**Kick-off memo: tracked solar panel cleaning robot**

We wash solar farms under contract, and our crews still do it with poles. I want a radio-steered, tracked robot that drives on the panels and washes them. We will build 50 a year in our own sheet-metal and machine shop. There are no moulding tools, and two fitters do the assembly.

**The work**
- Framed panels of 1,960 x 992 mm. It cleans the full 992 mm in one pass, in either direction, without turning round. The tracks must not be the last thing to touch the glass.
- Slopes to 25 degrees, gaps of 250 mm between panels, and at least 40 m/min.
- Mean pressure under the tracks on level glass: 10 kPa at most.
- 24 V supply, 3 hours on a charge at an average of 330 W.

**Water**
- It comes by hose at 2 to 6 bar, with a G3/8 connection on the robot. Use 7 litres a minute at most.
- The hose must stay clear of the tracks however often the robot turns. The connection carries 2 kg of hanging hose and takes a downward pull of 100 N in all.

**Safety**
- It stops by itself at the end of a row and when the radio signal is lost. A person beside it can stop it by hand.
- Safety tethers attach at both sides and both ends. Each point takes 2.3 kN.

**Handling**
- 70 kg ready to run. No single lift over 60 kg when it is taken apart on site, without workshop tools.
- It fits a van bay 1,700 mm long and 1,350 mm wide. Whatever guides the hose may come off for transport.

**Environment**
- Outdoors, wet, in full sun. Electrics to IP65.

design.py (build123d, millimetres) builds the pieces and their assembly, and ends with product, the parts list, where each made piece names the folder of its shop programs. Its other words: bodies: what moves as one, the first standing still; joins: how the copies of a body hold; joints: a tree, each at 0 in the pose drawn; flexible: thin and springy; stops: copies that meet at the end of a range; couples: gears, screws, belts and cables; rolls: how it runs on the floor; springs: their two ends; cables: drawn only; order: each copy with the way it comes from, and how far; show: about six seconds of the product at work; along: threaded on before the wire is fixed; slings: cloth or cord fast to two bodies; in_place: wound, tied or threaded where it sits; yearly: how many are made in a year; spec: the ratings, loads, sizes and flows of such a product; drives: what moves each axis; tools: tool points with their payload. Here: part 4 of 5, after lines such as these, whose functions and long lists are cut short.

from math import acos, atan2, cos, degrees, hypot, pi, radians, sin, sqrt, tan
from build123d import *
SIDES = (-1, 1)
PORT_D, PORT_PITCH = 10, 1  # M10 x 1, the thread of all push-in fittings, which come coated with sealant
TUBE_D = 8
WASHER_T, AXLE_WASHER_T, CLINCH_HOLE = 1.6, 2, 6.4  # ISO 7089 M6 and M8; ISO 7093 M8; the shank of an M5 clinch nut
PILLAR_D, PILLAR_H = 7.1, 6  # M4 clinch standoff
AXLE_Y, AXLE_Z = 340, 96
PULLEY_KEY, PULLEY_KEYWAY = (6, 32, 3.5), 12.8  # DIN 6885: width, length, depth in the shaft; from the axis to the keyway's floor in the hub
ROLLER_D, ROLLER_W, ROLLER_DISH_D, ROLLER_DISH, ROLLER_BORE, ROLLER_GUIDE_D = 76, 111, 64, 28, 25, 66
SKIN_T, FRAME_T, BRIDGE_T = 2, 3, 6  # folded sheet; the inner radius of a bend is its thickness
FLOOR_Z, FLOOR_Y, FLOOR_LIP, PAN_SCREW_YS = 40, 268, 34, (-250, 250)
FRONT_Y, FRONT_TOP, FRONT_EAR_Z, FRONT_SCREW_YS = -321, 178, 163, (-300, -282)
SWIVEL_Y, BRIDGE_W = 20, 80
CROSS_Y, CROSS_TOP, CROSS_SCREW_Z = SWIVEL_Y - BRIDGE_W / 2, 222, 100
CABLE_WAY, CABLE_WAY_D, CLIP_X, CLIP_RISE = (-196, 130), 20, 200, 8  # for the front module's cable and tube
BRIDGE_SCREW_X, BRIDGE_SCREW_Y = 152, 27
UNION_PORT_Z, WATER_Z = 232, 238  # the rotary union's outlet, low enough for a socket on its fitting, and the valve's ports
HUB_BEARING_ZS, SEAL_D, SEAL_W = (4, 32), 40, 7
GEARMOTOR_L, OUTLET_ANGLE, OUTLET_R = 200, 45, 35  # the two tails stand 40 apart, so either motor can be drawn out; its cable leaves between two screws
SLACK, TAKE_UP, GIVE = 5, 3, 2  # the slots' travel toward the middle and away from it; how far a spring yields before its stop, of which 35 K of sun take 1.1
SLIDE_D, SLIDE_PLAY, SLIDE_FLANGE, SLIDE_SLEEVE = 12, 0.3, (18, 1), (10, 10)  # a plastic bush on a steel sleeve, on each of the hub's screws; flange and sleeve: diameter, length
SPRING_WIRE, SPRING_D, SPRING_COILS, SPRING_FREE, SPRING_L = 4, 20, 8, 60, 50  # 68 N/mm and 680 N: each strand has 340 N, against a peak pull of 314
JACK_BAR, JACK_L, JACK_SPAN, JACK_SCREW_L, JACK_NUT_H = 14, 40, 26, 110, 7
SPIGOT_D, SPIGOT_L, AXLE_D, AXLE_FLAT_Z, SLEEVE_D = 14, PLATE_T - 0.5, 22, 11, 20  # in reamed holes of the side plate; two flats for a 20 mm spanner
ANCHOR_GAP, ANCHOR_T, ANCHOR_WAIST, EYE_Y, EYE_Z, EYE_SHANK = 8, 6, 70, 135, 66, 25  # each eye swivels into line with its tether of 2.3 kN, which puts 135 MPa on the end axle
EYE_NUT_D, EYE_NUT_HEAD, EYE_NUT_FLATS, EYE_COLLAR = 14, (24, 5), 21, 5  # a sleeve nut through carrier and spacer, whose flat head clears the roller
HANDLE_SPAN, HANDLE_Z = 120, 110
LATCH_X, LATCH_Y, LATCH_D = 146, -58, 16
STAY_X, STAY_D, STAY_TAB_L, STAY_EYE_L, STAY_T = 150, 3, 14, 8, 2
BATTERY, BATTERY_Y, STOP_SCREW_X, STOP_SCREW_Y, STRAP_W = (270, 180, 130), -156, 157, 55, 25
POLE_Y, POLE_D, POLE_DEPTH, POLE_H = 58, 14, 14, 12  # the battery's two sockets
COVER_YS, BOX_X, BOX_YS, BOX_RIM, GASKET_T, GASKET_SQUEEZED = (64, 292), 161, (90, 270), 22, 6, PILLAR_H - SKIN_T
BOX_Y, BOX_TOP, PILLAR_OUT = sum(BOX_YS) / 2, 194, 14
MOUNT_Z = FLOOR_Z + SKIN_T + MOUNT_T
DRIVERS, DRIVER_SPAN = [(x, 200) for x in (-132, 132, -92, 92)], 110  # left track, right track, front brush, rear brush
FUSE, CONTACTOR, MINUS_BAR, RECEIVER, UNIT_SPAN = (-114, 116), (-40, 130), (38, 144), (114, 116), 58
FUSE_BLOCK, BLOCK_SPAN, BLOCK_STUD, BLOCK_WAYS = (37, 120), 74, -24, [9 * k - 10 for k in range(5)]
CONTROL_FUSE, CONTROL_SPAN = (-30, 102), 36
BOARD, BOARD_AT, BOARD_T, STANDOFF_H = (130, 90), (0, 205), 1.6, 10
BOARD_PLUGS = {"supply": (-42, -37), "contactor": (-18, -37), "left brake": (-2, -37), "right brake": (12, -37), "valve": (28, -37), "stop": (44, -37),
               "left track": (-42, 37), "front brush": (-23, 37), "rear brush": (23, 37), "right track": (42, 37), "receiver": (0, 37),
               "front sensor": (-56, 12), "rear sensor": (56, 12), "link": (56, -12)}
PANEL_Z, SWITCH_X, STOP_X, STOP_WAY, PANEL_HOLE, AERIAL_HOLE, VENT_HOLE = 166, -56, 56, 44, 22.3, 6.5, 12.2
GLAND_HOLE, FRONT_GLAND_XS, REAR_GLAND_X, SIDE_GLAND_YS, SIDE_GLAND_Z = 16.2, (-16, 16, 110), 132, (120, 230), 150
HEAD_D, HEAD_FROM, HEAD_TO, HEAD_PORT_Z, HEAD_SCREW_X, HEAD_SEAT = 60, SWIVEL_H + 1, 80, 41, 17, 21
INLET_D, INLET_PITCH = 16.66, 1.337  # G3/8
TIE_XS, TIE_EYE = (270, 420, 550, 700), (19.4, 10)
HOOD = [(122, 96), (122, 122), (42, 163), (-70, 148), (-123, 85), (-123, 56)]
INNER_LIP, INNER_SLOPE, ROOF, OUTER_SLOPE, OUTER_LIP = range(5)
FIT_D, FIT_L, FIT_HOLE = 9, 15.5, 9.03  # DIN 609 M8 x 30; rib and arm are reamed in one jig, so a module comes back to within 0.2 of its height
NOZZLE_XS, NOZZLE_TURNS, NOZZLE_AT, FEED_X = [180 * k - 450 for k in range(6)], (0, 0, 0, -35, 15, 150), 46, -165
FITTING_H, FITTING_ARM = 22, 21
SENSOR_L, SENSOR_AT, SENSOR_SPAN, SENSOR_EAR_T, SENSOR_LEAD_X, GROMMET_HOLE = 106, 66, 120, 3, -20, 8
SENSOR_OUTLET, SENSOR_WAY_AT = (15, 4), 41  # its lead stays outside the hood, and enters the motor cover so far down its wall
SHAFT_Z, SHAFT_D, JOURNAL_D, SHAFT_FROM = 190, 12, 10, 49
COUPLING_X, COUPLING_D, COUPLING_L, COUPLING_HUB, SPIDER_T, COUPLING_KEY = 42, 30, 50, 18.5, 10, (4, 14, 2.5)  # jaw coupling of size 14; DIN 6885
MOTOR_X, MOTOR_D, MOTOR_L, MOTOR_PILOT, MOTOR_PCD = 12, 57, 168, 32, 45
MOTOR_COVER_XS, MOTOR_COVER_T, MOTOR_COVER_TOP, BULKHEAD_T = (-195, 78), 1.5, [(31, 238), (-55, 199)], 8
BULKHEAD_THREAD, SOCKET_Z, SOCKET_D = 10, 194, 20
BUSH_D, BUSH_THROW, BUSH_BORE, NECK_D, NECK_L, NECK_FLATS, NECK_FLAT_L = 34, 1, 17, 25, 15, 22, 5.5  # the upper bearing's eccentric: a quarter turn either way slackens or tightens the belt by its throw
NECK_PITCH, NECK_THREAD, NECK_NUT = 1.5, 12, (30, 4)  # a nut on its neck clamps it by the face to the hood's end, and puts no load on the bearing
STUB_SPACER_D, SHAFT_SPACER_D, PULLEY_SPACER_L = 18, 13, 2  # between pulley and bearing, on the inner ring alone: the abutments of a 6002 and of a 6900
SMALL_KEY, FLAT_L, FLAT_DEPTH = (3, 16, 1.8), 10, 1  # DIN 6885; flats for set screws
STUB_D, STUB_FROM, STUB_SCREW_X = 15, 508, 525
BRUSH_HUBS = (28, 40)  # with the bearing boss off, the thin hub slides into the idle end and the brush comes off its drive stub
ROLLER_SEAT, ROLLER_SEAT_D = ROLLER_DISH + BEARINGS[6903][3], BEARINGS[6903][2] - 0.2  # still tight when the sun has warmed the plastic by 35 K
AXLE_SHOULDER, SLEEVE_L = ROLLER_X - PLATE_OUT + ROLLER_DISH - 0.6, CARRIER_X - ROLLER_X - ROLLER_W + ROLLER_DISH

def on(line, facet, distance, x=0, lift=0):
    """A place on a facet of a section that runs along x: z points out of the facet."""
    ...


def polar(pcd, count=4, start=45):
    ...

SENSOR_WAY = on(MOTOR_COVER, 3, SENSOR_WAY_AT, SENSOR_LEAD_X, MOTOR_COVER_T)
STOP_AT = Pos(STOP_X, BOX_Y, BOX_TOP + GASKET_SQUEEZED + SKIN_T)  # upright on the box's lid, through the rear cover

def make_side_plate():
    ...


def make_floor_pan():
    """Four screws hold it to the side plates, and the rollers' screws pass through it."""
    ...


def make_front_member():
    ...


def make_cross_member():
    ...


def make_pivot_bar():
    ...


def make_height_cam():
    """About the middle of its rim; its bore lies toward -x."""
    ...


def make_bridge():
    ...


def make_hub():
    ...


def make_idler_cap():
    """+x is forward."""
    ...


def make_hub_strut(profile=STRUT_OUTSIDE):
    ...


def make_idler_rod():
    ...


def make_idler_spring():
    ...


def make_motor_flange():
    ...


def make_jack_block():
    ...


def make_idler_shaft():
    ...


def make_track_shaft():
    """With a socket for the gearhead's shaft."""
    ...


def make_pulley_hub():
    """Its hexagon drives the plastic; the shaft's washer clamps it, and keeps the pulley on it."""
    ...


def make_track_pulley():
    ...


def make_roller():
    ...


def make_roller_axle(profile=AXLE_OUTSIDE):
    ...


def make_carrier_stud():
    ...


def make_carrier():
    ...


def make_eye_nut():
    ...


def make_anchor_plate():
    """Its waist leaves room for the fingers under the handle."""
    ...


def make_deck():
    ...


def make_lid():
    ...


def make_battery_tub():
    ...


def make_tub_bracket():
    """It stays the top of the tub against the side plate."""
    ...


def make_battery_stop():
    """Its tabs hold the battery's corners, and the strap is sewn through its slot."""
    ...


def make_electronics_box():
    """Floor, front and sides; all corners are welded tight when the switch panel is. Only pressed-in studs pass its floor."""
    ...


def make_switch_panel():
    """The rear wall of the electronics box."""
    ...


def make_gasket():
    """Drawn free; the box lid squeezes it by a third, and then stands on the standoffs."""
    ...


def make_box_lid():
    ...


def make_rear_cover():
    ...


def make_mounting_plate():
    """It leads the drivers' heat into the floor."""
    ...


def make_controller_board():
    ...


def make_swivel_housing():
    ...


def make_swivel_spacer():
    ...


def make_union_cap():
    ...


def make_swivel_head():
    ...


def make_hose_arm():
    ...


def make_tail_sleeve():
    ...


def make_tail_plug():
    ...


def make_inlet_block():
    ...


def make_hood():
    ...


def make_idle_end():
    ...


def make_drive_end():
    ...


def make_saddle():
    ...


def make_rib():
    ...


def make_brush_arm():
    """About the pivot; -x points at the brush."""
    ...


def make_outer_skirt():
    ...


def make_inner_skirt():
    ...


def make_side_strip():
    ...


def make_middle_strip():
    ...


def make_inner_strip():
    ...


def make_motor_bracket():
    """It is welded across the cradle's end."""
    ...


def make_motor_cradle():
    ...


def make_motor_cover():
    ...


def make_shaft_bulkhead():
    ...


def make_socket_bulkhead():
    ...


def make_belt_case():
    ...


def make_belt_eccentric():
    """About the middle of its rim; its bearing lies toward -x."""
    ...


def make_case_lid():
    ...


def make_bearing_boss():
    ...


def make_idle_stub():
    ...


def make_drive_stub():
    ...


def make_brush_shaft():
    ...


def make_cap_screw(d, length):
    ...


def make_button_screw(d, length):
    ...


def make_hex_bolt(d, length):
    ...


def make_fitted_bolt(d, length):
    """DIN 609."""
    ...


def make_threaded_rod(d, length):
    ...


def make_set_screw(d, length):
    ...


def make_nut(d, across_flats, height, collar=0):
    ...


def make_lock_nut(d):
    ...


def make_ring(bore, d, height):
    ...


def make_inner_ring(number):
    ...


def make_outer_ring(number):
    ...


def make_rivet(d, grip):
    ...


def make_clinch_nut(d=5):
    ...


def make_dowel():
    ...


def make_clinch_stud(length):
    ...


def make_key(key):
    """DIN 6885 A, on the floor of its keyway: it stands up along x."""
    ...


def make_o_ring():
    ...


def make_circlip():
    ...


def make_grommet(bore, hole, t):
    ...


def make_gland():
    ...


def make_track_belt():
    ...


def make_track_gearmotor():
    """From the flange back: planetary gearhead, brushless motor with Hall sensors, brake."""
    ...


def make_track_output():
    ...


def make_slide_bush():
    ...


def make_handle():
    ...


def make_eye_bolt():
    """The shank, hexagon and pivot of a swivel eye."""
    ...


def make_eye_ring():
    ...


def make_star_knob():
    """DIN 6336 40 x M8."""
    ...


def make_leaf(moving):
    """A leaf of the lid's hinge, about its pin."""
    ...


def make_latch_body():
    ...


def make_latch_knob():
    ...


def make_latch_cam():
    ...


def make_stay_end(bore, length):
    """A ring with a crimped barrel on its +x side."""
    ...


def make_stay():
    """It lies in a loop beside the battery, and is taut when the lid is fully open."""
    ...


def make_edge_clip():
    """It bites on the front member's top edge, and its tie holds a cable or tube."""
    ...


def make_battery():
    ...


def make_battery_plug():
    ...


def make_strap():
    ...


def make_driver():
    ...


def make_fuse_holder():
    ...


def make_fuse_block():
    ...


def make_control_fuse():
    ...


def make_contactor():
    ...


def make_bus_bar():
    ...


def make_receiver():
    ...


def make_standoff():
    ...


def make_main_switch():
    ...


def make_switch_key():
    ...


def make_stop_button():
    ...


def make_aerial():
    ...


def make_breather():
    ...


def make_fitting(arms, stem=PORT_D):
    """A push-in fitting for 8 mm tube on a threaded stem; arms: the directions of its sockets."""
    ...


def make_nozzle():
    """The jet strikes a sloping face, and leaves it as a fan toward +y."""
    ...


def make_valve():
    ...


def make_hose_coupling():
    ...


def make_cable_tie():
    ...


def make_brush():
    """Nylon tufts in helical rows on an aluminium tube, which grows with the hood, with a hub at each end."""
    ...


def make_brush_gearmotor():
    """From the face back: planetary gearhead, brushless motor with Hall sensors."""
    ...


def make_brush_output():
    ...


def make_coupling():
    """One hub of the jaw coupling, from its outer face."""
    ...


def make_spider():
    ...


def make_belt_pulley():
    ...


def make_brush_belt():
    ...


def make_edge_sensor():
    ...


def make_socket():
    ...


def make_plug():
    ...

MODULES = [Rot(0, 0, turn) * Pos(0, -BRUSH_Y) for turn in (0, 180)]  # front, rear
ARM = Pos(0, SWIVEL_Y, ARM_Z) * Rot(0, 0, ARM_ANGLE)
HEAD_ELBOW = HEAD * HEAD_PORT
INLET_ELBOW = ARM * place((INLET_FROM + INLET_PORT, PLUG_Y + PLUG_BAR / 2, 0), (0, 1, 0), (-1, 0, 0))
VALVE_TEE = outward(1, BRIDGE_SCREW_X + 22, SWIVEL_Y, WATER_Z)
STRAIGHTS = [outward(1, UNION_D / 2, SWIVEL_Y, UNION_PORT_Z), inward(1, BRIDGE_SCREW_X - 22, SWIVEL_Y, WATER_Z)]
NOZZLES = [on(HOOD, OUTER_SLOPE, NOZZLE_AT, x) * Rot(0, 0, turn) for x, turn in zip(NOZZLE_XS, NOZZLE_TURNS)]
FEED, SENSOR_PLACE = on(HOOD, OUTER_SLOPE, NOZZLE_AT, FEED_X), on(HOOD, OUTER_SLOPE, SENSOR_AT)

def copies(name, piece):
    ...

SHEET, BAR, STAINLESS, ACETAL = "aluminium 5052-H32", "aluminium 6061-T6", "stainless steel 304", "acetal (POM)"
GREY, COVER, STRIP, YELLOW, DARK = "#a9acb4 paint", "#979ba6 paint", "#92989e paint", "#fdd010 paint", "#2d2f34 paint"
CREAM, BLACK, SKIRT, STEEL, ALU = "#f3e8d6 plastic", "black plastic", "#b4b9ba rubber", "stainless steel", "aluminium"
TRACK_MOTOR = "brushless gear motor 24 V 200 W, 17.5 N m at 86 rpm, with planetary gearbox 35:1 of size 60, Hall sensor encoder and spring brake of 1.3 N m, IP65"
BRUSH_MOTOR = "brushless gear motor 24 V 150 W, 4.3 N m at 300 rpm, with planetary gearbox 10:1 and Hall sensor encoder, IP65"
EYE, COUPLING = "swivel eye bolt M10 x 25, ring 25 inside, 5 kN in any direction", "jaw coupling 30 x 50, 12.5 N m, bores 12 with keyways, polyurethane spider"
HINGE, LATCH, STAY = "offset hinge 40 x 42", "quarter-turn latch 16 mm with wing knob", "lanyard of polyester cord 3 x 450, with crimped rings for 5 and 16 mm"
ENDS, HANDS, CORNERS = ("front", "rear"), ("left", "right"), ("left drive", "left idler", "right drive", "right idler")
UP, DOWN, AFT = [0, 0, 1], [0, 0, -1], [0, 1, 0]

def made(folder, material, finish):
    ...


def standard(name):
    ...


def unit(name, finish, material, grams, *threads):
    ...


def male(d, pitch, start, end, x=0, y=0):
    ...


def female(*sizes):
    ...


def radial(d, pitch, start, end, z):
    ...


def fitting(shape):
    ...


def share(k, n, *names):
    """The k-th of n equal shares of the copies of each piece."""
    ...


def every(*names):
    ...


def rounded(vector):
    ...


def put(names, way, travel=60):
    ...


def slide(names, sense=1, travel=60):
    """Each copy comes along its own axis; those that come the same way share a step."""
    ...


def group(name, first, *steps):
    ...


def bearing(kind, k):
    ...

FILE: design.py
def module_steps(k):
    end, right, left = ENDS[k], [-SIDES[k], 0, 0], [SIDES[k], 0, 0]
    mine = lambda *names: share(k, 2, *names)
    ribs = [step for j in (2 * k, 2 * k + 1) for step in group(f"rib {j + 1}", [f"Saddle-{j + 1}"], put([f"Rib-{j + 1}"], [0, 0.4 * SIDES[k], 1], 120)) + put([f"@rib {j + 1}"], UP, 140)]
    return group(
        f"{end} module", mine("Hood"), put(mine("Idle end"), left), put(mine("Drive end"), right), slide(mine("Cover nut"), 1, 20), ribs, slide(mine("Saddle rivet")),
        put(mine("Outer skirt"), DOWN, 90), slide(mine("Inner skirt")), slide(mine("Side strip", "Middle strip", "Inner strip")),
        slide(mine("Skirt screw")), slide(mine("Skirt nut"), 1, 20),
        slide(mine("Nozzle elbow", "Nozzle tee", "Edge sensor")), slide(mine("Sensor screw"), 1, 20), slide(mine("Nozzle", "Sensor nut"), 1, 20),
        group(f"{end} eccentric", mine("Belt eccentric"), put(bearing("Shaft", k), right)), put([f"@{end} eccentric"], right), slide(mine("Eccentric nut")),
        group(f"{end} shaft", mine("Brush shaft"), put(mine("Coupling key"), UP), put(mine("Shaft coupling", "Coupling spider"), left)), put([f"@{end} shaft"], left),
        group(f"{end} motor", mine("Motor cradle"), slide(mine("Bracket nut"), 1, 20), put(mine("Motor bracket"), right), put(mine("Brush gearmotor", "Brush gearmotor output"), left, 160), slide(mine("Motor screw"), 1, 20)),
        put([f"@{end} motor"], left, 30), slide(mine("Bracket screw"), 1, 20), slide(mine("Coupling set screw, thread lock")),
        group(f"{end} bulkhead", mine("Socket bulkhead"), slide(mine("Module socket")), slide(mine("Socket nut"))),
        group(f"{end} cover", mine("Motor cover"), slide(mine("Grommet")), put([f"@{end} bulkhead"], left), put(mine("Shaft bulkhead"), right), slide(mine("Bulkhead screw"))),
        put([f"@{end} cover"], UP, 110), slide(mine("Cover screw")), slide(mine("Feed tee")), slide(mine("Feed tee nut"), 1, 20), put(mine("Roller brush"), DOWN, 150),
        group(f"{end} idle stub", mine("Idle stub"), put(bearing("Brush", 2 * k + 1), left), slide(mine("Idle washer")), slide(mine("Idle end screw, thread lock"))),
        put([f"@{end} idle stub"], left, 90), put(mine("Bearing boss"), left), slide(mine("Boss screw")),
        group(f"{end} drive stub", mine("Drive stub"), put(bearing("Brush", 2 * k), right)), put([f"@{end} drive stub"], right, 90),
        group(f"{end} case", mine("Belt case"), put(mine("Case dowel"), left), slide(mine("Case plug"))), put([f"@{end} case"], right), slide(mine("Case screw")),
        put(mine("Stub spacer"), right), put(mine("Shaft spacer"), right),
        [{"put": [key], "path": [[0, 0, 6 * s], [60 * right[0], 0, 0]]} for key, s in zip(mine("Belt pulley key"), SIDES)],
        slide(mine("Brush set screw, thread lock", "Idle set screw, thread lock")), group(f"{end} belt", mine("Belt pulley"), [{"put": mine("Brush belt"), "in_place": "wound"}]), put([f"@{end} belt"], right),
        slide(mine("Belt pulley washer")), slide(mine("Belt pulley screw, thread lock")), put(mine("Case lid"), right), slide(mine("Case lid screw")),
    ) + put([f"@{end} module"], [0, SIDES[k], 0], 150) + slide(mine("Rib washer"), 1, 20) + slide(mine("Rib bolt")) + slide(mine("Rib nut washer"), 1, 20) + slide(mine("Rib nut"), 1, 20) + slide(mine("Module plug"), 1, 20)


# ---- Cables and tubes
RED, BLUE, SIGNAL, SHEATH, CLEAR_TUBE = "#c0281e plastic", "#1f2a44 plastic", "#8b8e94 plastic", "black rubber", "#e4dccb plastic"


def fixed(*points, body="frame", at=Pos()):
    return [(body, (at * Pos(*p)).position) for p in points]


def riding(k, *points):
    return fixed(*points, body=f"{ENDS[k]} brush height", at=MODULES[k])


def cable(d, finish, corners, radius=3.6, straight=1):
    """A cable along straight runs; its bends have that radius in diameters, or the largest that fits, and its ends stay straight."""
    points = [p for _, p in corners]
    ways = [(b - a).normalized() for a, b in zip(points, points[1:])]
    wanted = [0, *(radius * d * tan(radians(u.get_angle(v)) / 2) for u, v in zip(ways, ways[1:])), 0]
    room = [((b - a).length - (straight if 0 in (m, n) else 0)) / (m + n or 1) for a, b, m, n in zip(points, points[1:], wanted, wanted[1:])]
    stations = [(corners[0][0], points[0], ways[0])]
    for k in range(1, len(points) - 1):
        back = wanted[k] * min(1, room[k - 1], room[k])
        stations += [(corners[k][0], points[k] - ways[k - 1] * back, ways[k - 1]), (corners[k][0], points[k] + ways[k] * back, ways[k])]
    stations.append((corners[-1][0], points[-1], ways[-1]))
    stations = [stations[0], *(b for a, b in zip(stations, stations[1:]) if (b[1] - a[1]).length > 0.5)]
    return {"d": d, "finish": finish, "through": [[body, rounded(p), rounded(way)] for body, p, way in stations]}


def tube(corners):
    return cable(TUBE_D, CLEAR_TUBE, corners, 12, FITTING_ARM - 6)


def jumper(d, finish, start, end, z):
    """From one terminal up, across at that height, and down to another."""
    return cable(d, finish, fixed(start, (*start[:2], z), (*end[:2], z), end))


def stud(unit_at, x, height):
    return unit_at[0] + x, unit_at[1], MOUNT_Z + height


def terminal(k, y):
    return DRIVERS[k][0] + 5, DRIVERS[k][1] + y, MOUNT_Z + 68


def header(name, x=0):
    return BOARD_AT[0] + BOARD_PLUGS[name][0] + x, BOARD_AT[1] + BOARD_PLUGS[name][1], MOUNT_Z + STANDOFF_H + BOARD_T


def socket(fitting_at, x, y=0):
    """The bottom of a fitting's socket."""
    return (fitting_at * Pos(8 * x, 8 * y, FITTING_H)).position


def over_hood(*points):
    return [on(HOOD, OUTER_SLOPE, distance, x, FITTING_H).position for x, distance in points]


def from_battery(x):
    z = FLOOR_Z + SKIN_T + BATTERY[2] + POLE_H
    return [(x, BATTERY_Y + POLE_Y + 20, z), (x, 5, z), (x, 40, PANEL_Z)]


def fuse_way(k):
    return FUSE_BLOCK[0] + BLOCK_WAYS[k], FUSE_BLOCK[1] + 6, MOUNT_Z + 16


POWER_LEADS = [
    cable(6, RED, fixed(*from_battery(FRONT_GLAND_XS[0]), (FRONT_GLAND_XS[0], 135, PANEL_Z), (*stud(FUSE, 15, 0)[:2], PANEL_Z), stud(FUSE, 15, 26))),
    cable(6, BLUE, fixed(*from_battery(FRONT_GLAND_XS[1]), (FRONT_GLAND_XS[1], 105, PANEL_Z), (*stud(MINUS_BAR, -16, 0)[:2], PANEL_Z), stud(MINUS_BAR, -16, 24))),
    cable(6, RED, fixed(stud(FUSE, -15, 26), (*stud(FUSE, -15, 0)[:2], 180), (SWITCH_X - 10, 195, PANEL_Z), (SWITCH_X - 10, BOX_YS[1] - 38, PANEL_Z))),
    cable(6, RED, fixed((SWITCH_X + 10, BOX_YS[1] - 38, PANEL_Z), (SWITCH_X + 10, 195, PANEL_Z), (*stud(CONTACTOR, -11, 0)[:2], 152), stud(CONTACTOR, -11, 58))),
    jumper(6, RED, stud(CONTACTOR, 11, 58), stud(FUSE_BLOCK, BLOCK_STUD, 26), 130),
    *(jumper(3.5, RED, fuse_way(way), terminal(k, -40), 138 + 4 * (k // 2)) for k, way in enumerate((0, 3, 1, 2))),
    *(jumper(3.5, BLUE, stud(MINUS_BAR, 16 * (k % 2), 24), terminal(k, -32), 146 + 4 * (k // 2)) for k in range(len(DRIVERS))),
    jumper(3.5, RED, stud(CONTACTOR, -11, 58), stud(CONTROL_FUSE, -9, 16), 120),
]
BOARD_LEADS = [
    cable(2.5, RED, fixed(stud(CONTROL_FUSE, 9, 16), (*stud(CONTROL_FUSE, 9, 0)[:2], 105), (-12, 140, 105), (*header("supply", -2.5)[:2], 105), header("supply", -2.5))),
    jumper(2.5, BLUE, stud(MINUS_BAR, -16, 24), header("supply", 2.5), 92), jumper(2.5, RED, fuse_way(4), header("link"), 85),
    cable(3, SIGNAL, fixed(header("contactor"), (*header("contactor")[:2], 85), (CONTACTOR[0] + 10.5, CONTACTOR[1] + 18.2, 85))),
    *(jumper(4, SIGNAL, header(name), terminal(k, 40 if k < 2 else 10), 132 if k < 2 else 136) for k, name in enumerate(("left track", "right track", "front brush", "rear brush"))),
    *(jumper(3, SIGNAL, header(name), terminal(k, -20), 128 + 5 * (k < 2)) for k, name in enumerate(("left brake", "right brake", "front sensor", "rear sensor"))),
    jumper(4.5, SIGNAL, header("receiver"), stud(RECEIVER, -12, 18), 100),
    cable(3, SHEATH, fixed(stud(RECEIVER, 14, 18), (*stud(RECEIVER, 14, 0)[:2], 180), (0, 200, 180), (0, 240, PANEL_Z), (0, BOX_YS[1] - 10, PANEL_Z))),
    cable(5, SIGNAL, fixed(header("stop"), (*header("stop")[:2], 90), (30, 228, 90), (STOP_X, 228, 125), (STOP_X, BOX_Y, 115), (STOP_AT * Pos(0, 0, -42)).position)),  # slack, to lift the lid
    cable(4.5, SHEATH, fixed(header("valve"), (*header("valve")[:2], PANEL_Z - 8), (FRONT_GLAND_XS[2], 125, PANEL_Z), (FRONT_GLAND_XS[2], 34, PANEL_Z), (FRONT_GLAND_XS[2], 34, 212.5),
                             (FRONT_GLAND_XS[2], 88, 212.5), (BRIDGE_SCREW_X, 88, 246), (BRIDGE_SCREW_X, SWIVEL_Y + 21, 246))),
]
OUTLET_Y, OUTLET_Z = AXLE_Y + OUTLET_R * cos(radians(OUTLET_ANGLE)), AXLE_Z + OUTLET_R * sin(radians(OUTLET_ANGLE))
PLUG_X, CLIP_Z = MOTOR_COVER_XS[0] - 16, FRONT_TOP + CLIP_RISE
MOTOR_CABLES = [
    *(cable(8, SHEATH, fixed(terminal(k, 0), (*terminal(k, 0)[:2], PANEL_Z), (s * REAR_GLAND_X, 250, PANEL_Z), (s * REAR_GLAND_X, 300, PANEL_Z),
                            *((s * REAR_GLAND_X, OUTLET_Y + y, OUTLET_Z + z) for y, z in ((-30, 60), (15, 60), (18, 18), (0, 0)))))
      for k, s in enumerate(SIDES)),
    cable(8, SHEATH, fixed(terminal(2, -6), (*terminal(2, -6)[:2], SIDE_GLAND_Z), (terminal(2, 0)[0], SIDE_GLAND_YS[0], SIDE_GLAND_Z), (-215, SIDE_GLAND_YS[0], SIDE_GLAND_Z), (-215, 70, SIDE_GLAND_Z), *((CABLE_WAY[0], y, CABLE_WAY[1]) for y in (15, -70)),
                           (-CLIP_X, -265, 172), (-CLIP_X, FRONT_Y + 16, CLIP_Z), (-CLIP_X, -370, CLIP_Z), (-185, -440, 215))
          + riding(0, (PLUG_X, 75, SOCKET_Z), (PLUG_X, 28, SOCKET_Z))),
    cable(8, SHEATH, fixed(terminal(3, SIDE_GLAND_YS[1] - DRIVERS[3][1]), (terminal(3, 0)[0], SIDE_GLAND_YS[1], SIDE_GLAND_Z), (215, SIDE_GLAND_YS[1], SIDE_GLAND_Z), (205, 310, SIDE_GLAND_Z), (205, 370, 188), (185, 440, 215))
          + riding(1, (PLUG_X, 75, SOCKET_Z), (PLUG_X, 28, SOCKET_Z))),
    *(cable(7, SHEATH, riding(k, (MOTOR_COVER_XS[0] + 18, 2, SOCKET_Z), (MOTOR_X - MOTOR_L, 2, SOCKET_Z))) for k in range(2)),
    *(cable(3, SIGNAL, riding(k, *((SENSOR_PLACE * Pos(SENSOR_LEAD_X, SENSOR_OUTLET[0] + y, SENSOR_OUTLET[1])).position for y in (0, 8)), *((SENSOR_WAY * Pos(0, 0, s * 14)).position for s in (1, -1)),
                              (-164, -55, 169), (-164, -5, SOCKET_Z - 3), (MOTOR_COVER_XS[0] + 18, -5, SOCKET_Z - 3))) for k in range(2)),
]
HOOD_RUNS = [(NOZZLES[0], [(-408, NOZZLE_AT), (-368, 74), (-316, NOZZLE_AT)], NOZZLES[1], -1), (NOZZLES[1], [], FEED, -1), (FEED, [], NOZZLES[2], -1),
             (NOZZLES[2], [(-40, NOZZLE_AT), (15, -6.5)], NOZZLES[3], -1), (NOZZLES[3], [(147, 86), (192, 92), (231, 56.5)], NOZZLES[4], -1),
             (NOZZLES[4], [(307, 36), (346, 4), (398, 16)], NOZZLES[5], 1)]
OVER_COVER = [(-60, 150, 170), (-160, 145, 180), (-162, 92, 244), (-160, 10, 266), (-163, -72, 215), *over_hood((FEED_X, 10)), socket(FEED, 0, 1)]
WATER_TUBES = [
    tube(fixed(socket(ARM.inverse() * INLET_ELBOW, 1), (860, 34, 0), *(p for a, b in zip((860, *TIE_XS[:0:-1]), TIE_XS[::-1]) for p in (((a + b) / 2, TIE_EYE[0], 30), (b + 22, *TIE_EYE), (b - 22, *TIE_EYE))),
               (80, 30, 58), (0, HEAD_D / 2 + FITTING_H, 58), socket(ARM.inverse() * HEAD_ELBOW, 1), body="hose swivel", at=ARM)),
    tube(fixed(*((STRAIGHTS[k] * Pos(0, 0, z)).position for k, z in ((0, 8), (0, 30), (1, 60), (1, 8))))),
    tube(fixed(socket(VALVE_TEE, -1), (196, -50, WATER_Z), (207, -150, 207), (CLIP_X, -235, 208), (CLIP_X, FRONT_Y + 22, CLIP_Z), (CLIP_X, FRONT_Y - 35, CLIP_Z), (150, -400, 189), (91, -440, 198), (26, -460, 262), (-10, -470, 180)) + riding(0, *OVER_COVER)),
    tube(fixed(socket(VALVE_TEE, 1), (196, 80, WATER_Z), (203, 170, 208), (198, 310, 208), (160, 390, 186)) + riding(1, *OVER_COVER[1:])),
    *(tube(riding(k, socket(start, 1), *over_hood(*between), socket(end, way))) for k in range(2) for start, between, end, way in HOOD_RUNS),
]


if __name__ == "__main__":
    assembly = Compound(children=[
        *copies("Floor pan", make_floor_pan()),  # Floor pan
        *copies("Side plate", make_side_plate()),  # Side plate
        *copies("Frame insert", make_clinch_nut(8)),  # Frame insert
        *copies("Pan screw", make_button_screw(6, 10)),  # Pan screw
        *copies("Front member", make_front_member()),  # Front member
        *copies("Cross member", make_cross_member()),  # Cross member
        *copies("Frame grommet", make_grommet(12, CABLE_WAY_D, FRAME_T)),  # Frame grommet
        *copies("Edge clip", make_edge_clip()),  # Edge clip
        *copies("Frame screw", make_button_screw(6, 10)),  # Frame screw
        *copies("Pivot bar", make_pivot_bar()),  # Pivot bar
        *copies("Pivot screw", make_cap_screw(8, 25)),  # Pivot screw
        *copies("Clamp washer", make_ring(8.4, 16, WASHER_T)),  # Clamp washer
        *copies("Clamp knob", make_star_knob()),  # Clamp knob
        *copies("Height cam", make_height_cam()),  # Height cam
        *copies("Cam screw", make_cap_screw(8, 30)),  # Cam screw
        *copies("Hub", make_hub()),  # Hub
        *copies("Hub seal", make_ring(25, SEAL_D, SEAL_W)),  # Hub seal
        *copies("Hub bearing inner", make_inner_ring(6005)),  # Hub bearing inner
        *copies("Hub bearing outer", make_outer_ring(6005)),  # Hub bearing outer
        *copies("Hub screw", make_cap_screw(6, 30)),  # Hub screw
        *copies("Idler bolt", make_hex_bolt(6, 35)),  # Idler bolt
        *copies("Slide bush", make_slide_bush()),  # Slide bush
        *copies("Slide sleeve", make_ring(6.4, *SLIDE_SLEEVE)),  # Slide sleeve
        *copies("Hub strut", make_hub_strut()),  # Hub strut
        *copies("Strut screw", make_button_screw(6, 20)),  # Strut screw
        *copies("Track shaft", make_track_shaft()),  # Track shaft
        *copies("Idler shaft", make_idler_shaft()),  # Idler shaft
        *copies("Motor flange", make_motor_flange()),  # Motor flange
        *copies("Track gearmotor", make_track_gearmotor()),  # Track gearmotor
        *copies("Track gearmotor output", make_track_output()),  # Track gearmotor output
        *copies("Gearhead screw", make_cap_screw(5, 16)),  # Gearhead screw
        *copies("Idler cap", make_idler_cap()),  # Idler cap
        *copies("Idler rod", make_idler_rod()),  # Idler rod
        *copies("Rod screw", make_button_screw(6, 16)),  # Rod screw
        *copies("Jack block", make_jack_block()),  # Jack block
        *copies("Jack block screw", make_cap_screw(6, 25)),  # Jack block screw
        *copies("Jack screw, thread lock", make_threaded_rod(6, JACK_SCREW_L)),  # Jack screw, thread lock
        *copies("Jack nut", make_lock_nut(6)),  # Jack nut
        *copies("Spring washer", make_ring(6.4, 18, WASHER_T)),  # Spring washer
        *copies("Stop sleeve", make_ring(6.4, 11, SPRING_L - GIVE)),  # Stop sleeve
        *copies("Idler spring", make_idler_spring()),  # Idler spring
        *copies("Pulley key", make_key(PULLEY_KEY)),  # Pulley key
        *copies("Pulley hub", make_pulley_hub()),  # Pulley hub
        *copies("Track pulley", make_track_pulley()),  # Track pulley
        *copies("Pulley washer", make_ring(8.4, 40, 3)),  # Pulley washer
        *copies("Pulley screw, thread lock", make_cap_screw(8, 16)),  # Pulley screw, thread lock
        *copies("Track belt", make_track_belt()),  # Track belt
        *copies("Roller", make_roller()),  # Roller
        *copies("Roller axle", make_roller_axle()),  # Roller axle
        *copies("Roller spacer", make_ring(17.2, SLEEVE_D, ROLLER_W - 2 * ROLLER_SEAT)),  # Roller spacer
        *copies("Roller sleeve", make_ring(17.2, SLEEVE_D, SLEEVE_L)),  # Roller sleeve
        *copies("Roller bearing inner", make_inner_ring(6903)),  # Roller bearing inner
        *copies("Roller bearing outer", make_outer_ring(6903)),  # Roller bearing outer
        *copies("Carrier stud", make_carrier_stud()),  # Carrier stud
        *copies("Axle washer", make_ring(8.4, 24, AXLE_WASHER_T)),  # Axle washer
        *copies("Axle screw", make_button_screw(8, 20)),  # Axle screw
        *copies("Carrier", make_carrier()),  # Carrier
        *copies("Carrier screw", make_button_screw(8, 20)),  # Carrier screw
        *copies("Handle", make_handle()),  # Handle
        *copies("Handle screw", make_button_screw(6, 16)),  # Handle screw
        *copies("Anchor spacer", make_ring(8.4, 20, ANCHOR_GAP)),  # Anchor spacer
        *copies("Anchor plate", make_anchor_plate()),  # Anchor plate
        *copies("Anchor screw", make_button_screw(8, 35)),  # Anchor screw
        *copies("Eye bolt", make_eye_bolt()),  # Eye bolt
        *copies("Eye ring", make_eye_ring()),  # Eye ring
        *copies("Eye spacer", make_ring(EYE_NUT_D + 0.3, 25, ANCHOR_GAP)),  # Eye spacer
        *copies("Eye nut", make_eye_nut()),  # Eye nut
        *copies("Electronics box", make_electronics_box()),  # Electronics box
        *copies("Switch panel", make_switch_panel()),  # Switch panel
        *copies("Mounting plate", make_mounting_plate()),  # Mounting plate
        *copies("Box stud", make_clinch_stud(12)),  # Box stud
        *copies("Box nut", make_lock_nut(5)),  # Box nut
        *copies("Mounting stud", make_clinch_stud(16)),  # Mounting stud
        *copies("Mounting nut", make_lock_nut(5)),  # Mounting nut
        *copies("Box standoff", make_ring(4, PILLAR_D, PILLAR_H)),  # Box standoff
        *copies("Panel standoff", make_ring(4, PILLAR_D, PILLAR_H)),  # Panel standoff
        *copies("Motor driver", make_driver()),  # Motor driver
        *copies("Fuse holder", make_fuse_holder()),  # Fuse holder
        *copies("Contactor", make_contactor()),  # Contactor
        *copies("Fuse block", make_fuse_block()),  # Fuse block
        *copies("Control fuse", make_control_fuse()),  # Control fuse
        *copies("Bus bar", make_bus_bar()),  # Bus bar
        *copies("Radio receiver", make_receiver()),  # Radio receiver
        *copies("Unit screw", make_cap_screw(4, 8)),  # Unit screw
        *copies("Standoff", make_standoff()),  # Standoff
        *copies("Controller board", make_controller_board()),  # Controller board
        *copies("Board screw", make_cap_screw(3, 6)),  # Board screw
        *copies("Gland", make_gland()),  # Gland
        *copies("Gland nut", make_nut(16, 20, 5)),  # Gland nut
        *copies("Main switch", make_main_switch()),  # Main switch
        *copies("Switch key", make_switch_key()),  # Switch key
        *copies("Emergency stop button", make_stop_button()),  # Emergency stop button
        *copies("Switch nut", make_nut(22, 27, 4)),  # Switch nut
        *copies("Aerial", make_aerial()),  # Aerial
        *copies("Aerial nut", make_nut(6, 9, 2.5)),  # Aerial nut
        *copies("Breather vent", make_breather()),  # Breather vent
        *copies("Breather nut", make_nut(12, 17, 5)),  # Breather nut
        *copies("Gasket", make_gasket()),  # Gasket
        *copies("Box lid", make_box_lid()),  # Box lid
        *copies("Box lid screw", make_button_screw(4, 8)),  # Box lid screw
        *copies("Rear cover", make_rear_cover()),  # Rear cover
        *copies("Battery tub", make_battery_tub()),  # Battery tub
        *copies("Tub bracket", make_tub_bracket()),  # Tub bracket
        *copies("Tub rivet", make_rivet(4, 4)),  # Tub rivet
        *copies("Tub bracket nut", make_clinch_nut()),  # Tub bracket nut
        *copies("Tub bracket screw", make_button_screw(5, 12)),  # Tub bracket screw
        *copies("Battery stop", make_battery_stop()),  # Battery stop
        *copies("Stay eye", make_stay_end(5.3, STAY_EYE_L)),  # Stay eye
        *copies("Tub screw", make_button_screw(5, 16)),  # Tub screw
        *copies("Tub nut", make_lock_nut(5)),  # Tub nut
        *copies("Battery", make_battery()),  # Battery
        *copies("Battery strap", make_strap()),  # Battery strap
        *copies("Plus plug", make_battery_plug()),  # Plus plug
        *copies("Minus plug", make_battery_plug()),  # Minus plug
        *copies("Deck", make_deck()),  # Deck
        *copies("Ear nut", make_clinch_nut()),  # Ear nut
        *copies("Ear screw", make_button_screw(5, 12)),  # Ear screw
        *copies("Lid", make_lid()),  # Lid
        *copies("Hinge base", make_leaf(False)),  # Hinge base
        *copies("Hinge leaf", make_leaf(True)),  # Hinge leaf
        *copies("Hinge base rivet", make_rivet(4, 10)),  # Hinge base rivet
        *copies("Hinge leaf rivet", make_rivet(4, 5)),  # Hinge leaf rivet
        *copies("Latch body", make_latch_body()),  # Latch body
        *copies("Stay tab", make_stay_end(LATCH_D + 0.3, STAY_TAB_L)),  # Stay tab
        *copies("Lid stay", make_stay()),  # Lid stay
        *copies("Latch nut", make_nut(LATCH_D, 19, 4)),  # Latch nut
        *copies("Latch knob", make_latch_knob()),  # Latch knob
        *copies("Latch cam", make_latch_cam()),  # Latch cam
        *copies("Latch screw", make_button_screw(4, 6)),  # Latch screw
        *copies("Bridge", make_bridge()),  # Bridge
        *copies("Bridge leg screw", make_button_screw(6, 12)),  # Bridge leg screw
        *copies("Bridge screw", make_button_screw(5, 20)),  # Bridge screw
        *copies("Bridge nut", make_lock_nut(5)),  # Bridge nut
        *copies("Water valve", make_valve()),  # Water valve
        *copies("Valve tee", make_fitting([(1, 0, 0), (-1, 0, 0)])),  # Valve tee
        *copies("Straight fitting", make_fitting([])),  # Straight fitting
        *copies("Swivel housing", make_swivel_housing()),  # Swivel housing
        *copies("Swivel bearing inner", make_inner_ring(6005)),  # Swivel bearing inner
        *copies("Swivel bearing outer", make_outer_ring(6005)),  # Swivel bearing outer
        *copies("Swivel spacer", make_swivel_spacer()),  # Swivel spacer
        *copies("Swivel circlip", make_circlip()),  # Swivel circlip
        *copies("Swivel O-ring", make_o_ring()),  # Swivel O-ring
        *copies("Union cap", make_union_cap()),  # Union cap
        *copies("Swivel screw", make_cap_screw(5, 16)),  # Swivel screw
        *copies("Swivel head", make_swivel_head()),  # Swivel head
        *copies("Head plug", make_set_screw(PORT_D, 8)),  # Head plug
        *copies("Head screw", make_cap_screw(6, 45)),  # Head screw
        *copies("Hose arm", make_hose_arm()),  # Hose arm
        *copies("Tail plug", make_tail_plug()),  # Tail plug
        *copies("Tail sleeve", make_tail_sleeve()),  # Tail sleeve
        *copies("Inlet block", make_inlet_block()),  # Inlet block
        *copies("Arm washer", make_ring(6.4, 12, WASHER_T)),  # Arm washer
        *copies("Arm bolt, thread lock", make_hex_bolt(6, 16)),  # Arm bolt, thread lock
        *copies("Arm elbow", make_fitting([(1, 0, 0)])),  # Arm elbow
        *copies("Hose coupling", make_hose_coupling()),  # Hose coupling
        *copies("Cable tie", make_cable_tie()),  # Cable tie
        *copies("Brush arm", make_brush_arm()),  # Brush arm
        *copies("Hood", make_hood()),  # Hood
        *copies("Idle end", make_idle_end()),  # Idle end
        *copies("Drive end", make_drive_end()),  # Drive end
        *copies("Saddle", make_saddle()),  # Saddle
        *copies("Rib", make_rib()),  # Rib
        *copies("Saddle rivet", make_rivet(5, 5)),  # Saddle rivet
        *copies("Rib washer", make_ring(FIT_D + 0.3, 17, WASHER_T)),  # Rib washer
        *copies("Rib nut washer", make_ring(FIT_D + 0.3, 17, WASHER_T)),  # Rib nut washer
        *copies("Rib bolt", make_fitted_bolt(8, 30)),  # Rib bolt
        *copies("Rib nut", make_lock_nut(8)),  # Rib nut
        *copies("Outer skirt", make_outer_skirt()),  # Outer skirt
        *copies("Inner skirt", make_inner_skirt()),  # Inner skirt
        *copies("Side strip", make_side_strip()),  # Side strip
        *copies("Middle strip", make_middle_strip()),  # Middle strip
        *copies("Inner strip", make_inner_strip()),  # Inner strip
        *copies("Skirt screw", make_button_screw(5, 16)),  # Skirt screw
        *copies("Skirt nut", make_lock_nut(5)),  # Skirt nut
        *copies("Nozzle elbow", make_fitting([(1, 0, 0)])),  # Nozzle elbow
        *copies("Nozzle tee", make_fitting([(1, 0, 0), (-1, 0, 0)])),  # Nozzle tee
        *copies("Nozzle", make_nozzle()),  # Nozzle
        *copies("Feed tee", make_fitting([(1, 0, 0), (-1, 0, 0), (0, 1, 0)], 5)),  # Feed tee
        *copies("Feed tee nut", make_lock_nut(5)),  # Feed tee nut
        *copies("Edge sensor", make_edge_sensor()),  # Edge sensor
        *copies("Sensor screw", make_button_screw(4, 12)),  # Sensor screw
        *copies("Sensor nut", make_lock_nut(4)),  # Sensor nut
        *copies("Grommet", make_grommet(4, GROMMET_HOLE, MOTOR_COVER_T)),  # Grommet
        *copies("Motor bracket", make_motor_bracket()),  # Motor bracket
        *copies("Motor cradle", make_motor_cradle()),  # Motor cradle
        *copies("Bracket screw", make_button_screw(5, 8)),  # Bracket screw
        *copies("Bracket nut", make_clinch_nut()),  # Bracket nut
        *copies("Brush gearmotor", make_brush_gearmotor()),  # Brush gearmotor
        *copies("Brush gearmotor output", make_brush_output()),  # Brush gearmotor output
        *copies("Motor screw", make_cap_screw(5, 10)),  # Motor screw
        *copies("Shaft coupling", make_coupling()),  # Shaft coupling
        *copies("Coupling spider", make_spider()),  # Coupling spider
        *copies("Coupling key", make_key(COUPLING_KEY)),  # Coupling key
        *copies("Coupling set screw, thread lock", make_set_screw(4, 6)),  # Coupling set screw, thread lock
        *copies("Brush shaft", make_brush_shaft()),  # Brush shaft
        *copies("Shaft bearing inner", make_inner_ring(6900)),  # Shaft bearing inner
        *copies("Shaft bearing outer", make_outer_ring(6900)),  # Shaft bearing outer
        *copies("Roller brush", make_brush()),  # Roller brush
        *copies("Drive stub", make_drive_stub()),  # Drive stub
        *copies("Idle stub", make_idle_stub()),  # Idle stub
        *copies("Brush set screw, thread lock", make_set_screw(6, 12)),  # Brush set screw, thread lock
        *copies("Idle set screw, thread lock", make_set_screw(6, 8)),  # Idle set screw, thread lock
        *copies("Brush bearing inner", make_inner_ring(6002)),  # Brush bearing inner
        *copies("Brush bearing outer", make_outer_ring(6002)),  # Brush bearing outer
        *copies("Idle washer", make_ring(6.4, 18, WASHER_T)),  # Idle washer
        *copies("Idle end screw, thread lock", make_button_screw(6, 12)),  # Idle end screw, thread lock
        *copies("Bearing boss", make_bearing_boss()),  # Bearing boss
        *copies("Boss screw", make_cap_screw(4, 16)),  # Boss screw
        *copies("Belt case", make_belt_case()),  # Belt case
        *copies("Case dowel", make_dowel()),  # Case dowel
        *copies("Belt eccentric", make_belt_eccentric()),  # Belt eccentric
        *copies("Eccentric nut", make_nut(NECK_D, *NECK_NUT)),  # Eccentric nut
        *copies("Case plug", make_cap_screw(5, 10)),  # Case plug
        *copies("Case lid", make_case_lid()),  # Case lid
        *copies("Case screw", make_button_screw(4, 16)),  # Case screw
        *copies("Case lid screw", make_button_screw(4, 12)),  # Case lid screw
        *copies("Stub spacer", make_ring(JOURNAL_D, STUB_SPACER_D, PULLEY_SPACER_L)),  # Stub spacer
        *copies("Shaft spacer", make_ring(JOURNAL_D, SHAFT_SPACER_D, PULLEY_SPACER_L)),  # Shaft spacer
        *copies("Belt pulley", make_belt_pulley()),  # Belt pulley
        *copies("Belt pulley key", make_key(SMALL_KEY)),  # Belt pulley key
        *copies("Belt pulley washer", make_ring(4.3, 15, 1.2)),  # Belt pulley washer
        *copies("Belt pulley screw, thread lock", make_button_screw(4, 8)),  # Belt pulley screw, thread lock
        *copies("Brush belt", make_brush_belt()),  # Brush belt
        *copies("Motor cover", make_motor_cover()),  # Motor cover
        *copies("Socket bulkhead", make_socket_bulkhead()),  # Socket bulkhead
        *copies("Shaft bulkhead", make_shaft_bulkhead()),  # Shaft bulkhead

        *copies("Bulkhead screw", make_button_screw(4, 10)),  # Bulkhead screw
        *copies("Cover nut", make_clinch_nut()),  # Cover nut
        *copies("Cover screw", make_button_screw(5, 8)),  # Cover screw
        *copies("Module socket", make_socket()),  # Module socket
        *copies("Socket nut", make_nut(SOCKET_D, 24, 4)),  # Socket nut
        *copies("Module plug", make_plug()),  # Module plug
    ])

product = {
    "name": "Tracked solar panel cleaning robot",
    "yearly": 50,
    "pieces": {
        "Floor pan": made("floor_pan", SHEET, GREY),
        "Side plate": made("side_plate", BAR, GREY),
        "Frame insert": unit("self-clinching nut M8 for a 10.5 hole", STEEL, STAINLESS, 4, female(8, 1.25, -0.9, 5.5)),
        "Pan screw": standard("ISO7380 M6x10"),
        "Front member": made("front_member", SHEET, GREY),
        "Cross member": made("cross_member", SHEET, GREY),
        "Frame grommet": unit("cable grommet 12 x 20 x 3", "black rubber", "rubber EPDM", 2),
        "Edge clip": unit("edge clip for 3 mm sheet, with cable tie", BLACK, "PA6", 2),
        "Frame screw": standard("ISO7380 M6x10"),
        "Pivot bar": made("pivot_bar", BAR, "#6f747c anodised aluminium"),
        "Pivot screw": standard("ISO4762 M8x25"),
        "Clamp washer": standard("ISO7089 M8"),
        "Clamp knob": unit("star knob DIN 6336 40 x M8 x 25", BLACK, "PA6-GF30", 33, male(8, 1.25, 0, -25)),
        "Height cam": made("height_cam", STAINLESS, STEEL),
        "Cam screw": standard("ISO4762 M8x30"),
        "Hub": made("hub", BAR, ALU),
        "Hub seal": unit("shaft seal 25 x 40 x 7 NBR", "black rubber", "rubber NBR", 8),
        "Hub bearing inner": standard("BEARING 6005"),
        "Hub bearing outer": standard("BEARING 6005"),
        "Hub screw": standard("ISO4762 M6x30"),
        "Idler bolt": standard("ISO4017 M6x35"),
        "Slide bush": unit("flanged plain bush 10 x 12 x 9, flange 18 x 1, dry running", BLACK, ACETAL, 0.6),
        "Slide sleeve": unit("spacer sleeve 6.4 x 10 x 10", STEEL, STAINLESS, 4),
        "Hub strut": made("hub_strut", BAR, ALU),
        "Strut screw": standard("ISO7380 M6x20"),
        "Track shaft": made("track_shaft", STAINLESS, STEEL),
        "Idler shaft": made("idler_shaft", STAINLESS, STEEL),
        "Motor flange": made("motor_flange", BAR, ALU),
        "Track gearmotor": unit(TRACK_MOTOR, DARK, BAR, 2500),
        "Track gearmotor output": unit(TRACK_MOTOR, STEEL, STAINLESS, 85),
        "Gearhead screw": standard("ISO4762 M5x16"),
        "Idler cap": made("idler_cap", BAR, ALU),
        "Idler rod": made("idler_rod", BAR, ALU),
        "Rod screw": standard("ISO7380 M6x16"),
        "Jack block": made("jack_block", BAR, ALU),
        "Jack block screw": standard("ISO4762 M6x25"),
        "Jack screw, thread lock": standard("ROD M6x110"),
        "Jack nut": standard("ISO7040 M6"),
        "Spring washer": unit("washer ISO 7093 M6", STEEL, STAINLESS, 3),
        "Stop sleeve": unit("spacer sleeve 6.4 x 11 x 48", ALU, BAR, 8),
        "Idler spring": made("idler_spring", STAINLESS, STEEL),
        "Pulley key": unit("parallel key DIN 6885 A 6 x 6 x 32", STEEL, STAINLESS, 9),
        "Pulley hub": made("pulley_hub", BAR, ALU),
        "Track pulley": made("track_pulley", ACETAL, CREAM),
        "Pulley washer": unit("washer 8.4 x 40 x 3", STEEL, STAINLESS, 28),
        "Pulley screw, thread lock": standard("ISO4762 M8x16"),
        "Track belt": unit("endless PU timing belt T10 x 1860 x 115 with K13 guide and bonded Shore A35 rubber pads", "#23262d rubber", "rubber EPDM", 3900),
        "Roller": made("roller", "HDPE", CREAM),
        "Roller axle": made("roller_axle", BAR, ALU),
        "Roller spacer": unit("spacer sleeve 17.2 x 20 x 41", ALU, BAR, 9),
        "Roller sleeve": unit("spacer sleeve 17.2 x 20 x 35", ALU, BAR, 8),
        "Roller bearing inner": standard("BEARING 6903"),
        "Roller bearing outer": standard("BEARING 6903"),
        "Carrier stud": made("carrier_stud", BAR, ALU),
        "Axle washer": unit("washer ISO 7093 M8", STEEL, STAINLESS, 6),
        "Axle screw": standard("ISO7380 M8x20"),
        "Carrier": made("carrier", BAR, YELLOW),
        "Carrier screw": standard("ISO7380 M8x20"),
        "Handle": unit("bridge handle 120 mm with M6 brass bushes", BLACK, "PA6-GF30", 70, *(female(6, 1, 0, 12, s * HANDLE_SPAN / 2) for s in SIDES)),
        "Handle screw": standard("ISO7380 M6x16"),
        "Anchor spacer": unit("spacer sleeve 8.4 x 20 x 8", STEEL, STAINLESS, 16),
        "Anchor plate": made("anchor_plate", BAR, YELLOW),
        "Anchor screw": standard("ISO7380 M8x35"),
        "Eye bolt": unit(EYE, STEEL, STAINLESS, 35, male(10, 1.5, 0, -EYE_SHANK)),
        "Eye ring": unit(EYE, STEEL, STAINLESS, 70),
        "Eye spacer": unit("spacer sleeve 14.3 x 25 x 8", STEEL, STAINLESS, 21),
        "Eye nut": made("eye_nut", STAINLESS, STEEL),
        "Electronics box": made("electronics_box", SHEET, YELLOW),
        "Switch panel": made("switch_panel", SHEET, YELLOW),
        "Mounting plate": made("mounting_plate", BAR, ALU),
        "Box stud": standard("STUD M5x12"),
        "Box nut": standard("ISO7040 M5"),
        "Mounting stud": standard("STUD M5x16"),
        "Mounting nut": standard("ISO7040 M5"),
        "Box standoff": standard("STANDOFF M4x6"),
        "Panel standoff": standard("STANDOFF M4x6"),
        "Motor driver": unit("brushless motor driver 24 V, 15 A, 30 A peak, with Hall inputs and spare through terminals", DARK, BAR, 260),
        "Fuse holder": unit("MIDI fuse holder with 70 A fuse, 58 V", BLACK, "PA6-GF30 V0", 45),
        "Contactor": unit("DC contactor 100 A, coil 24 V 5 W", BLACK, "PA6-GF30 V0", 190),
        "Fuse block": unit("blade fuse block 100 A with M6 feed stud, fuses 4 x 20 A and 3 A, 32 V", BLACK, "PA6-GF30 V0", 85),
        "Control fuse": unit("blade fuse holder with 5 A fuse, 32 V", BLACK, "PA6-GF30 V0", 10),
        "Bus bar": unit("insulated bus bar 100 A, three M6 studs", BLACK, "PA6-GF30 V0", 60),
        "Radio receiver": unit("radio receiver 868 MHz, 5 V, serial output, with socket for an outside aerial", BLACK, "ABS", 25),
        "Unit screw": standard("ISO4762 M4x8"),
        "Standoff": unit("hexagon standoff M3 x 10, male and female", STEEL, STAINLESS, 2, male(3, 0.5, 0, -4), female(3, 0.5, STANDOFF_H, STANDOFF_H - 7)),
        "Controller board": made("controller_board", "FR4", "green plastic"),
        "Board screw": standard("ISO4762 M3x6"),
        "Gland": {"bought": "GLAND M16", "finish": BLACK},
        "Gland nut": unit("gland lock nut M16 x 1.5", BLACK, "PA6", 2, female(16, 1.5, 0, 5)),
        "Main switch": unit("battery isolator switch 48 V 100 A, 22 mm neck, IP65", BLACK, "PA6-GF30 V0", 130, male(22, 1, 0, 15)),
        "Switch key": unit("removable key of the isolator", "#c0281e plastic", "PA6", 8),
        "Emergency stop button": unit("one-piece emergency stop button, 22 mm, 2 NC, 24 V 5 A, IP65", "#c0281e plastic", "PA6-GF30 V0", 45, male(22, 1, 0, -16)),
        "Switch nut": unit("panel nut M22 x 1", BLACK, "PA6", 2, female(22, 1, 0, 4)),
        "Aerial": unit("stub antenna 868 MHz with bulkhead thread", BLACK, "TPE", 10, male(6, 0.75, 0, -10)),
        "Aerial nut": unit("panel nut M6 x 0.75", STEEL, STAINLESS, 1, female(6, 0.75, 0, 2.5)),
        "Breather vent": unit("membrane breather vent M12 x 1.5, IP67", BLACK, "PA6", 3, male(12, 1.5, 0, -9)),
        "Breather nut": unit("lock nut M12 x 1.5", BLACK, "PA6", 1, female(12, 1.5, 0, 5)),
        "Gasket": made("gasket", "foam", "black foam"),
        "Box lid": made("box_lid", SHEET, ALU),
        "Box lid screw": standard("ISO7380 M4x8"),
        "Rear cover": made("rear_cover", SHEET, YELLOW),
        "Battery tub": made("battery_tub", SHEET, YELLOW),
        "Tub bracket": made("tub_bracket", SHEET, ALU),
        "Tub rivet": standard("RIVET 4x4"),
        "Tub bracket nut": standard("CLINCH M5"),
        "Tub bracket screw": standard("ISO7380 M5x12"),
        "Battery stop": made("battery_stop", SHEET, ALU),
        "Stay eye": unit(STAY, STEEL, STAINLESS, 3),
        "Tub screw": standard("ISO7380 M5x16"),
        "Tub nut": standard("ISO7040 M5"),
        "Battery": unit("lithium battery pack 24 V 52 Ah, 80 A continuous, with BMS protection and thermistor, IP67", "#2b3f66 plastic", "ABS", 7900),
        "Battery strap": unit("webbing strap 25 mm with cam buckle", "black fabric", "fabric", 40),
        "Plus plug": unit("single-pole locking plug 100 A, keyed for plus, IP67", "#c0281e plastic", "PC", 20),
        "Minus plug": unit("single-pole locking plug 100 A, keyed for minus, IP67", BLACK, "PC", 20),
        "Deck": made("deck", SHEET, YELLOW),
        "Ear nut": standard("CLINCH M5"),
        "Ear screw": standard("ISO7380 M5x12"),
        "Lid": made("lid", SHEET, YELLOW),
        "Hinge base": unit(HINGE, STEEL, STAINLESS, 35),
        "Hinge leaf": unit(HINGE, STEEL, STAINLESS, 20),
        "Hinge base rivet": standard("RIVET 4x10"),
        "Hinge leaf rivet": standard("RIVET 4x5"),
        "Latch body": unit(LATCH, DARK, "PA6-GF30", 4, male(LATCH_D, 1, 0, -10)),
        "Stay tab": unit(STAY, STEEL, STAINLESS, 4),
        "Lid stay": unit(STAY, "black fabric", "fabric", 3),
        "Latch nut": unit("panel nut M16 x 1", STEEL, STAINLESS, 4, female(LATCH_D, 1, 0, 4)),
        "Latch knob": unit(LATCH, DARK, "PA6-GF30", 5, female(4, 0.7, -12, -4)),
        "Latch cam": unit("cranked cam for a quarter-turn latch, 26 mm", STEEL, STAINLESS, 7),
        "Latch screw": standard("ISO7380 M4x6"),
        "Bridge": made("bridge", SHEET, GREY),
        "Bridge leg screw": standard("ISO7380 M6x12"),
        "Bridge screw": standard("ISO7380 M5x20"),
        "Bridge nut": standard("ISO7040 M5"),
        "Water valve": unit("solenoid water valve 24 V 5 W, 10 bar, normally closed, IP65", BLACK, "PA6-GF30", 110, *({"male": False, "d": PORT_D, "pitch": PORT_PITCH, "from": [s * 22, 0, WATER_Z - CROSS_TOP - BRIDGE_T], "to": [s * 12, 0, WATER_Z - CROSS_TOP - BRIDGE_T]} for s in SIDES)),
        "Valve tee": fitting("branch tee"),
        "Straight fitting": fitting("straight connector"),
        "Swivel housing": made("swivel_housing", BAR, GREY),
        "Swivel bearing inner": standard("BEARING 6005"),
        "Swivel bearing outer": standard("BEARING 6005"),
        "Swivel spacer": made("swivel_spacer", BAR, ALU),
        "Swivel circlip": {**unit("circlip DIN 471 25 x 1.2", STEEL, "stainless spring steel 301", 2), "flexible": True},
        "Swivel O-ring": {"bought": "ORING 9x1.5", "material": "rubber EPDM"},
        "Union cap": made("union_cap", BAR, "#2c2e33 anodised aluminium"),
        "Swivel screw": standard("ISO4762 M5x16"),
        "Swivel head": made("swivel_head", BAR, "#8f939a anodised aluminium"),
        "Head plug": unit("screw plug DIN 906 M10 x 1, coated with sealant", "#2d2f34 steel", STAINLESS, 4, male(PORT_D, PORT_PITCH, 0, -8)),
        "Head screw": standard("ISO4762 M6x45"),
        "Hose arm": made("hose_arm", "aluminium 6063-T6", GREY),
        "Tail plug": made("tail_plug", BAR, ALU),
        "Tail sleeve": made("tail_sleeve", "aluminium 6063-T6", GREY),
        "Inlet block": made("inlet_block", BAR, ALU),
        "Arm washer": standard("ISO7089 M6"),
        "Arm bolt, thread lock": standard("ISO4017 M6x16"),
        "Arm elbow": fitting("elbow"),
        "Hose coupling": unit("garden hose quick coupling G3/8, with a strainer washer of 0.25 mm mesh", "#2f9ad6 plastic", "acetal (POM)", 40, male(INLET_D, INLET_PITCH, 0, -10)),
        "Cable tie": {**unit("cable tie 4.8 mm with tube eye, UV proof", "#55585e plastic", "PA6", 1), "flexible": True},
        "Brush arm": made("brush_arm", BAR, GREY),
        "Hood": made("hood", SHEET, GREY),
        "Idle end": made("idle_end", SHEET, GREY),
        "Drive end": made("drive_end", SHEET, GREY),
        "Saddle": made("saddle", SHEET, GREY),
        "Rib": made("rib", SHEET, GREY),
        "Saddle rivet": standard("RIVET 5x5"),
        "Rib washer": unit("washer 9.3 x 17 x 1.6", STEEL, STAINLESS, 2),
        "Rib nut washer": unit("washer 9.3 x 17 x 1.6", STEEL, STAINLESS, 2),
        "Rib bolt": unit("fitted bolt DIN 609 M8 x 30", STEEL, STAINLESS, 19, male(8, 1.25, -FIT_L, -30)),
        "Rib nut": standard("ISO7040 M8"),
        "Outer skirt": made("outer_skirt", "rubber EPDM", SKIRT),
        "Inner skirt": made("inner_skirt", "rubber EPDM", SKIRT),
        "Side strip": made("side_strip", SHEET, STRIP),
        "Middle strip": made("middle_strip", SHEET, STRIP),
        "Inner strip": made("inner_strip", SHEET, STRIP),
        "Skirt screw": standard("ISO7380 M5x16"),
        "Skirt nut": standard("ISO7040 M5"),
        "Nozzle elbow": fitting("elbow"),
        "Nozzle tee": fitting("branch tee"),
        "Nozzle": unit("deflector fan nozzle 110 degrees, 60 degrees off its axis, 0.35 l/min at 3 bar, M10 x 1", STEEL, STAINLESS, 7, female(PORT_D, PORT_PITCH, 0, 7.5)),
        "Feed tee": unit("push-in union tee for 8 mm tube, on an M5 stud", STEEL, STAINLESS, 30, male(5, 0.8, 0, -10)),
        "Feed tee nut": standard("ISO7040 M5"),
        "Edge sensor": unit("laser distance edge sensor 5 V 20 mA, 3 degree beam, IP67, with two mounting ears", "#6a6d73 plastic", "ASA", 80),
        "Sensor screw": standard("ISO7380 M4x12"),
        "Sensor nut": standard("ISO10511 M4"),
        "Grommet": unit("cable grommet 4 x 8 x 1.5", "black rubber", "rubber EPDM", 0.4),
        "Motor bracket": made("motor_bracket", SHEET, ALU),
        "Motor cradle": made("motor_cradle", SHEET, ALU),
        "Bracket screw": standard("ISO7380 M5x8"),
        "Bracket nut": standard("CLINCH M5"),
        "Brush gearmotor": unit(BRUSH_MOTOR, DARK, BAR, 1650, *(female(5, 0.8, 0, -9, x, y) for x, y in polar(MOTOR_PCD))),
        "Brush gearmotor output": unit(BRUSH_MOTOR, STEEL, STAINLESS, 42),
        "Motor screw": standard("ISO4762 M5x10"),
        "Shaft coupling": unit(COUPLING, ALU, BAR, 33, radial(4, 0.7, COUPLING_D / 2, SHAFT_D / 2 + 1.8, COUPLING_HUB / 2)),
        "Coupling spider": unit(COUPLING, "#c0281e plastic", "TPU", 5),
        "Coupling key": unit("parallel key DIN 6885 A 4 x 4 x 14", STEEL, STAINLESS, 2),
        "Coupling set screw, thread lock": standard("ISO4026 M4x6"),
        "Brush shaft": made("brush_shaft", STAINLESS, STEEL),
        "Shaft bearing inner": standard("BEARING 6900"),
        "Shaft bearing outer": standard("BEARING 6900"),
        "Roller brush": unit("roller brush 160 x 1070, PA612 bristles in helical rows, aluminium core tube 50 x 2 and hubs", "#2e62b8 plastic", "PA6", 2200, *(radial(6, 1, hub / 2, STUB_D / 2, s * STUB_SCREW_X) for s, hub in zip(SIDES, BRUSH_HUBS))),
        "Drive stub": made("drive_stub", STAINLESS, STEEL),
        "Idle stub": made("idle_stub", STAINLESS, STEEL),
        "Brush set screw, thread lock": standard("ISO4026 M6x12"),
        "Idle set screw, thread lock": standard("ISO4026 M6x8"),
        "Brush bearing inner": standard("BEARING 6002"),
        "Brush bearing outer": standard("BEARING 6002"),
        "Idle washer": unit("washer ISO 7093 M6", STEEL, STAINLESS, 3),
        "Idle end screw, thread lock": standard("ISO7380 M6x12"),
        "Bearing boss": made("bearing_boss", BAR, ALU),
        "Boss screw": standard("ISO4762 M4x16"),
        "Belt case": made("belt_case", BAR, "#f3e8d6 paint"),
        "Case dowel": standard("ISO2338 4x12"),
        "Belt eccentric": made("belt_eccentric", BAR, "#2c2e33 anodised aluminium"),
        "Eccentric nut": unit("lock nut M25 x 1.5, blackened", "#2d2f34 steel", STAINLESS, 9, female(NECK_D, NECK_PITCH, 0, NECK_NUT[1])),
        "Case plug": standard("ISO4762 M5x10"),
        "Case lid": made("case_lid", SHEET, YELLOW),
        "Case screw": standard("ISO7380 M4x16"),
        "Case lid screw": standard("ISO7380 M4x12"),
        "Stub spacer": unit("bearing spacer ring 10 x 18 x 2", STEEL, STAINLESS, 3),
        "Shaft spacer": unit("bearing spacer ring 10 x 13 x 2", STEEL, STAINLESS, 1),
        "Belt pulley": unit("timing pulley 24-5MGT-15, bore 10 with keyway", ALU, BAR, 50),
        "Belt pulley key": unit("parallel key DIN 6885 A 3 x 3 x 16", STEEL, STAINLESS, 1),
        "Belt pulley washer": unit("washer 4.3 x 15 x 1.2", STEEL, STAINLESS, 2),
        "Belt pulley screw, thread lock": standard("ISO7380 M4x8"),
        "Brush belt": unit("timing belt 360-5MGT-15", "black rubber", "rubber CR", 20),
        "Motor cover": made("motor_cover", SHEET, COVER),
        "Socket bulkhead": made("socket_bulkhead", BAR, GREY),
        "Shaft bulkhead": made("shaft_bulkhead", BAR, GREY),
        "Bulkhead screw": standard("ISO7380 M4x10"),
        "Cover nut": standard("CLINCH M5"),
        "Cover screw": standard("ISO7380 M5x8"),
        "Module socket": unit("keyed panel socket M20, 3 x 20 A and 8 signal poles, IP67", BLACK, "PA6-GF30 V0", 20, male(SOCKET_D, 1, 0, -18)),
        "Socket nut": unit("panel nut M20 x 1", BLACK, "PA6", 2, female(SOCKET_D, 1, 0, 4)),
        "Module plug": unit("keyed angle plug, 3 x 20 A and 8 signal poles, IP67", BLACK, "PA6-GF30 V0", 30),
    },
    "bodies": {
        "frame": ["Floor pan-1"],
        "idler frame": every("Idler cap", "Idler rod", "Rod screw", "Idler bolt", "Slide bush", "Slide sleeve", "Jack screw, thread lock", "Jack nut", "Stop sleeve") + every("Spring washer")[::2]
                       + [copy for k in (1, 3) for copy in share(k, 4, "Hub", "Hub seal", "Hub bearing outer")],
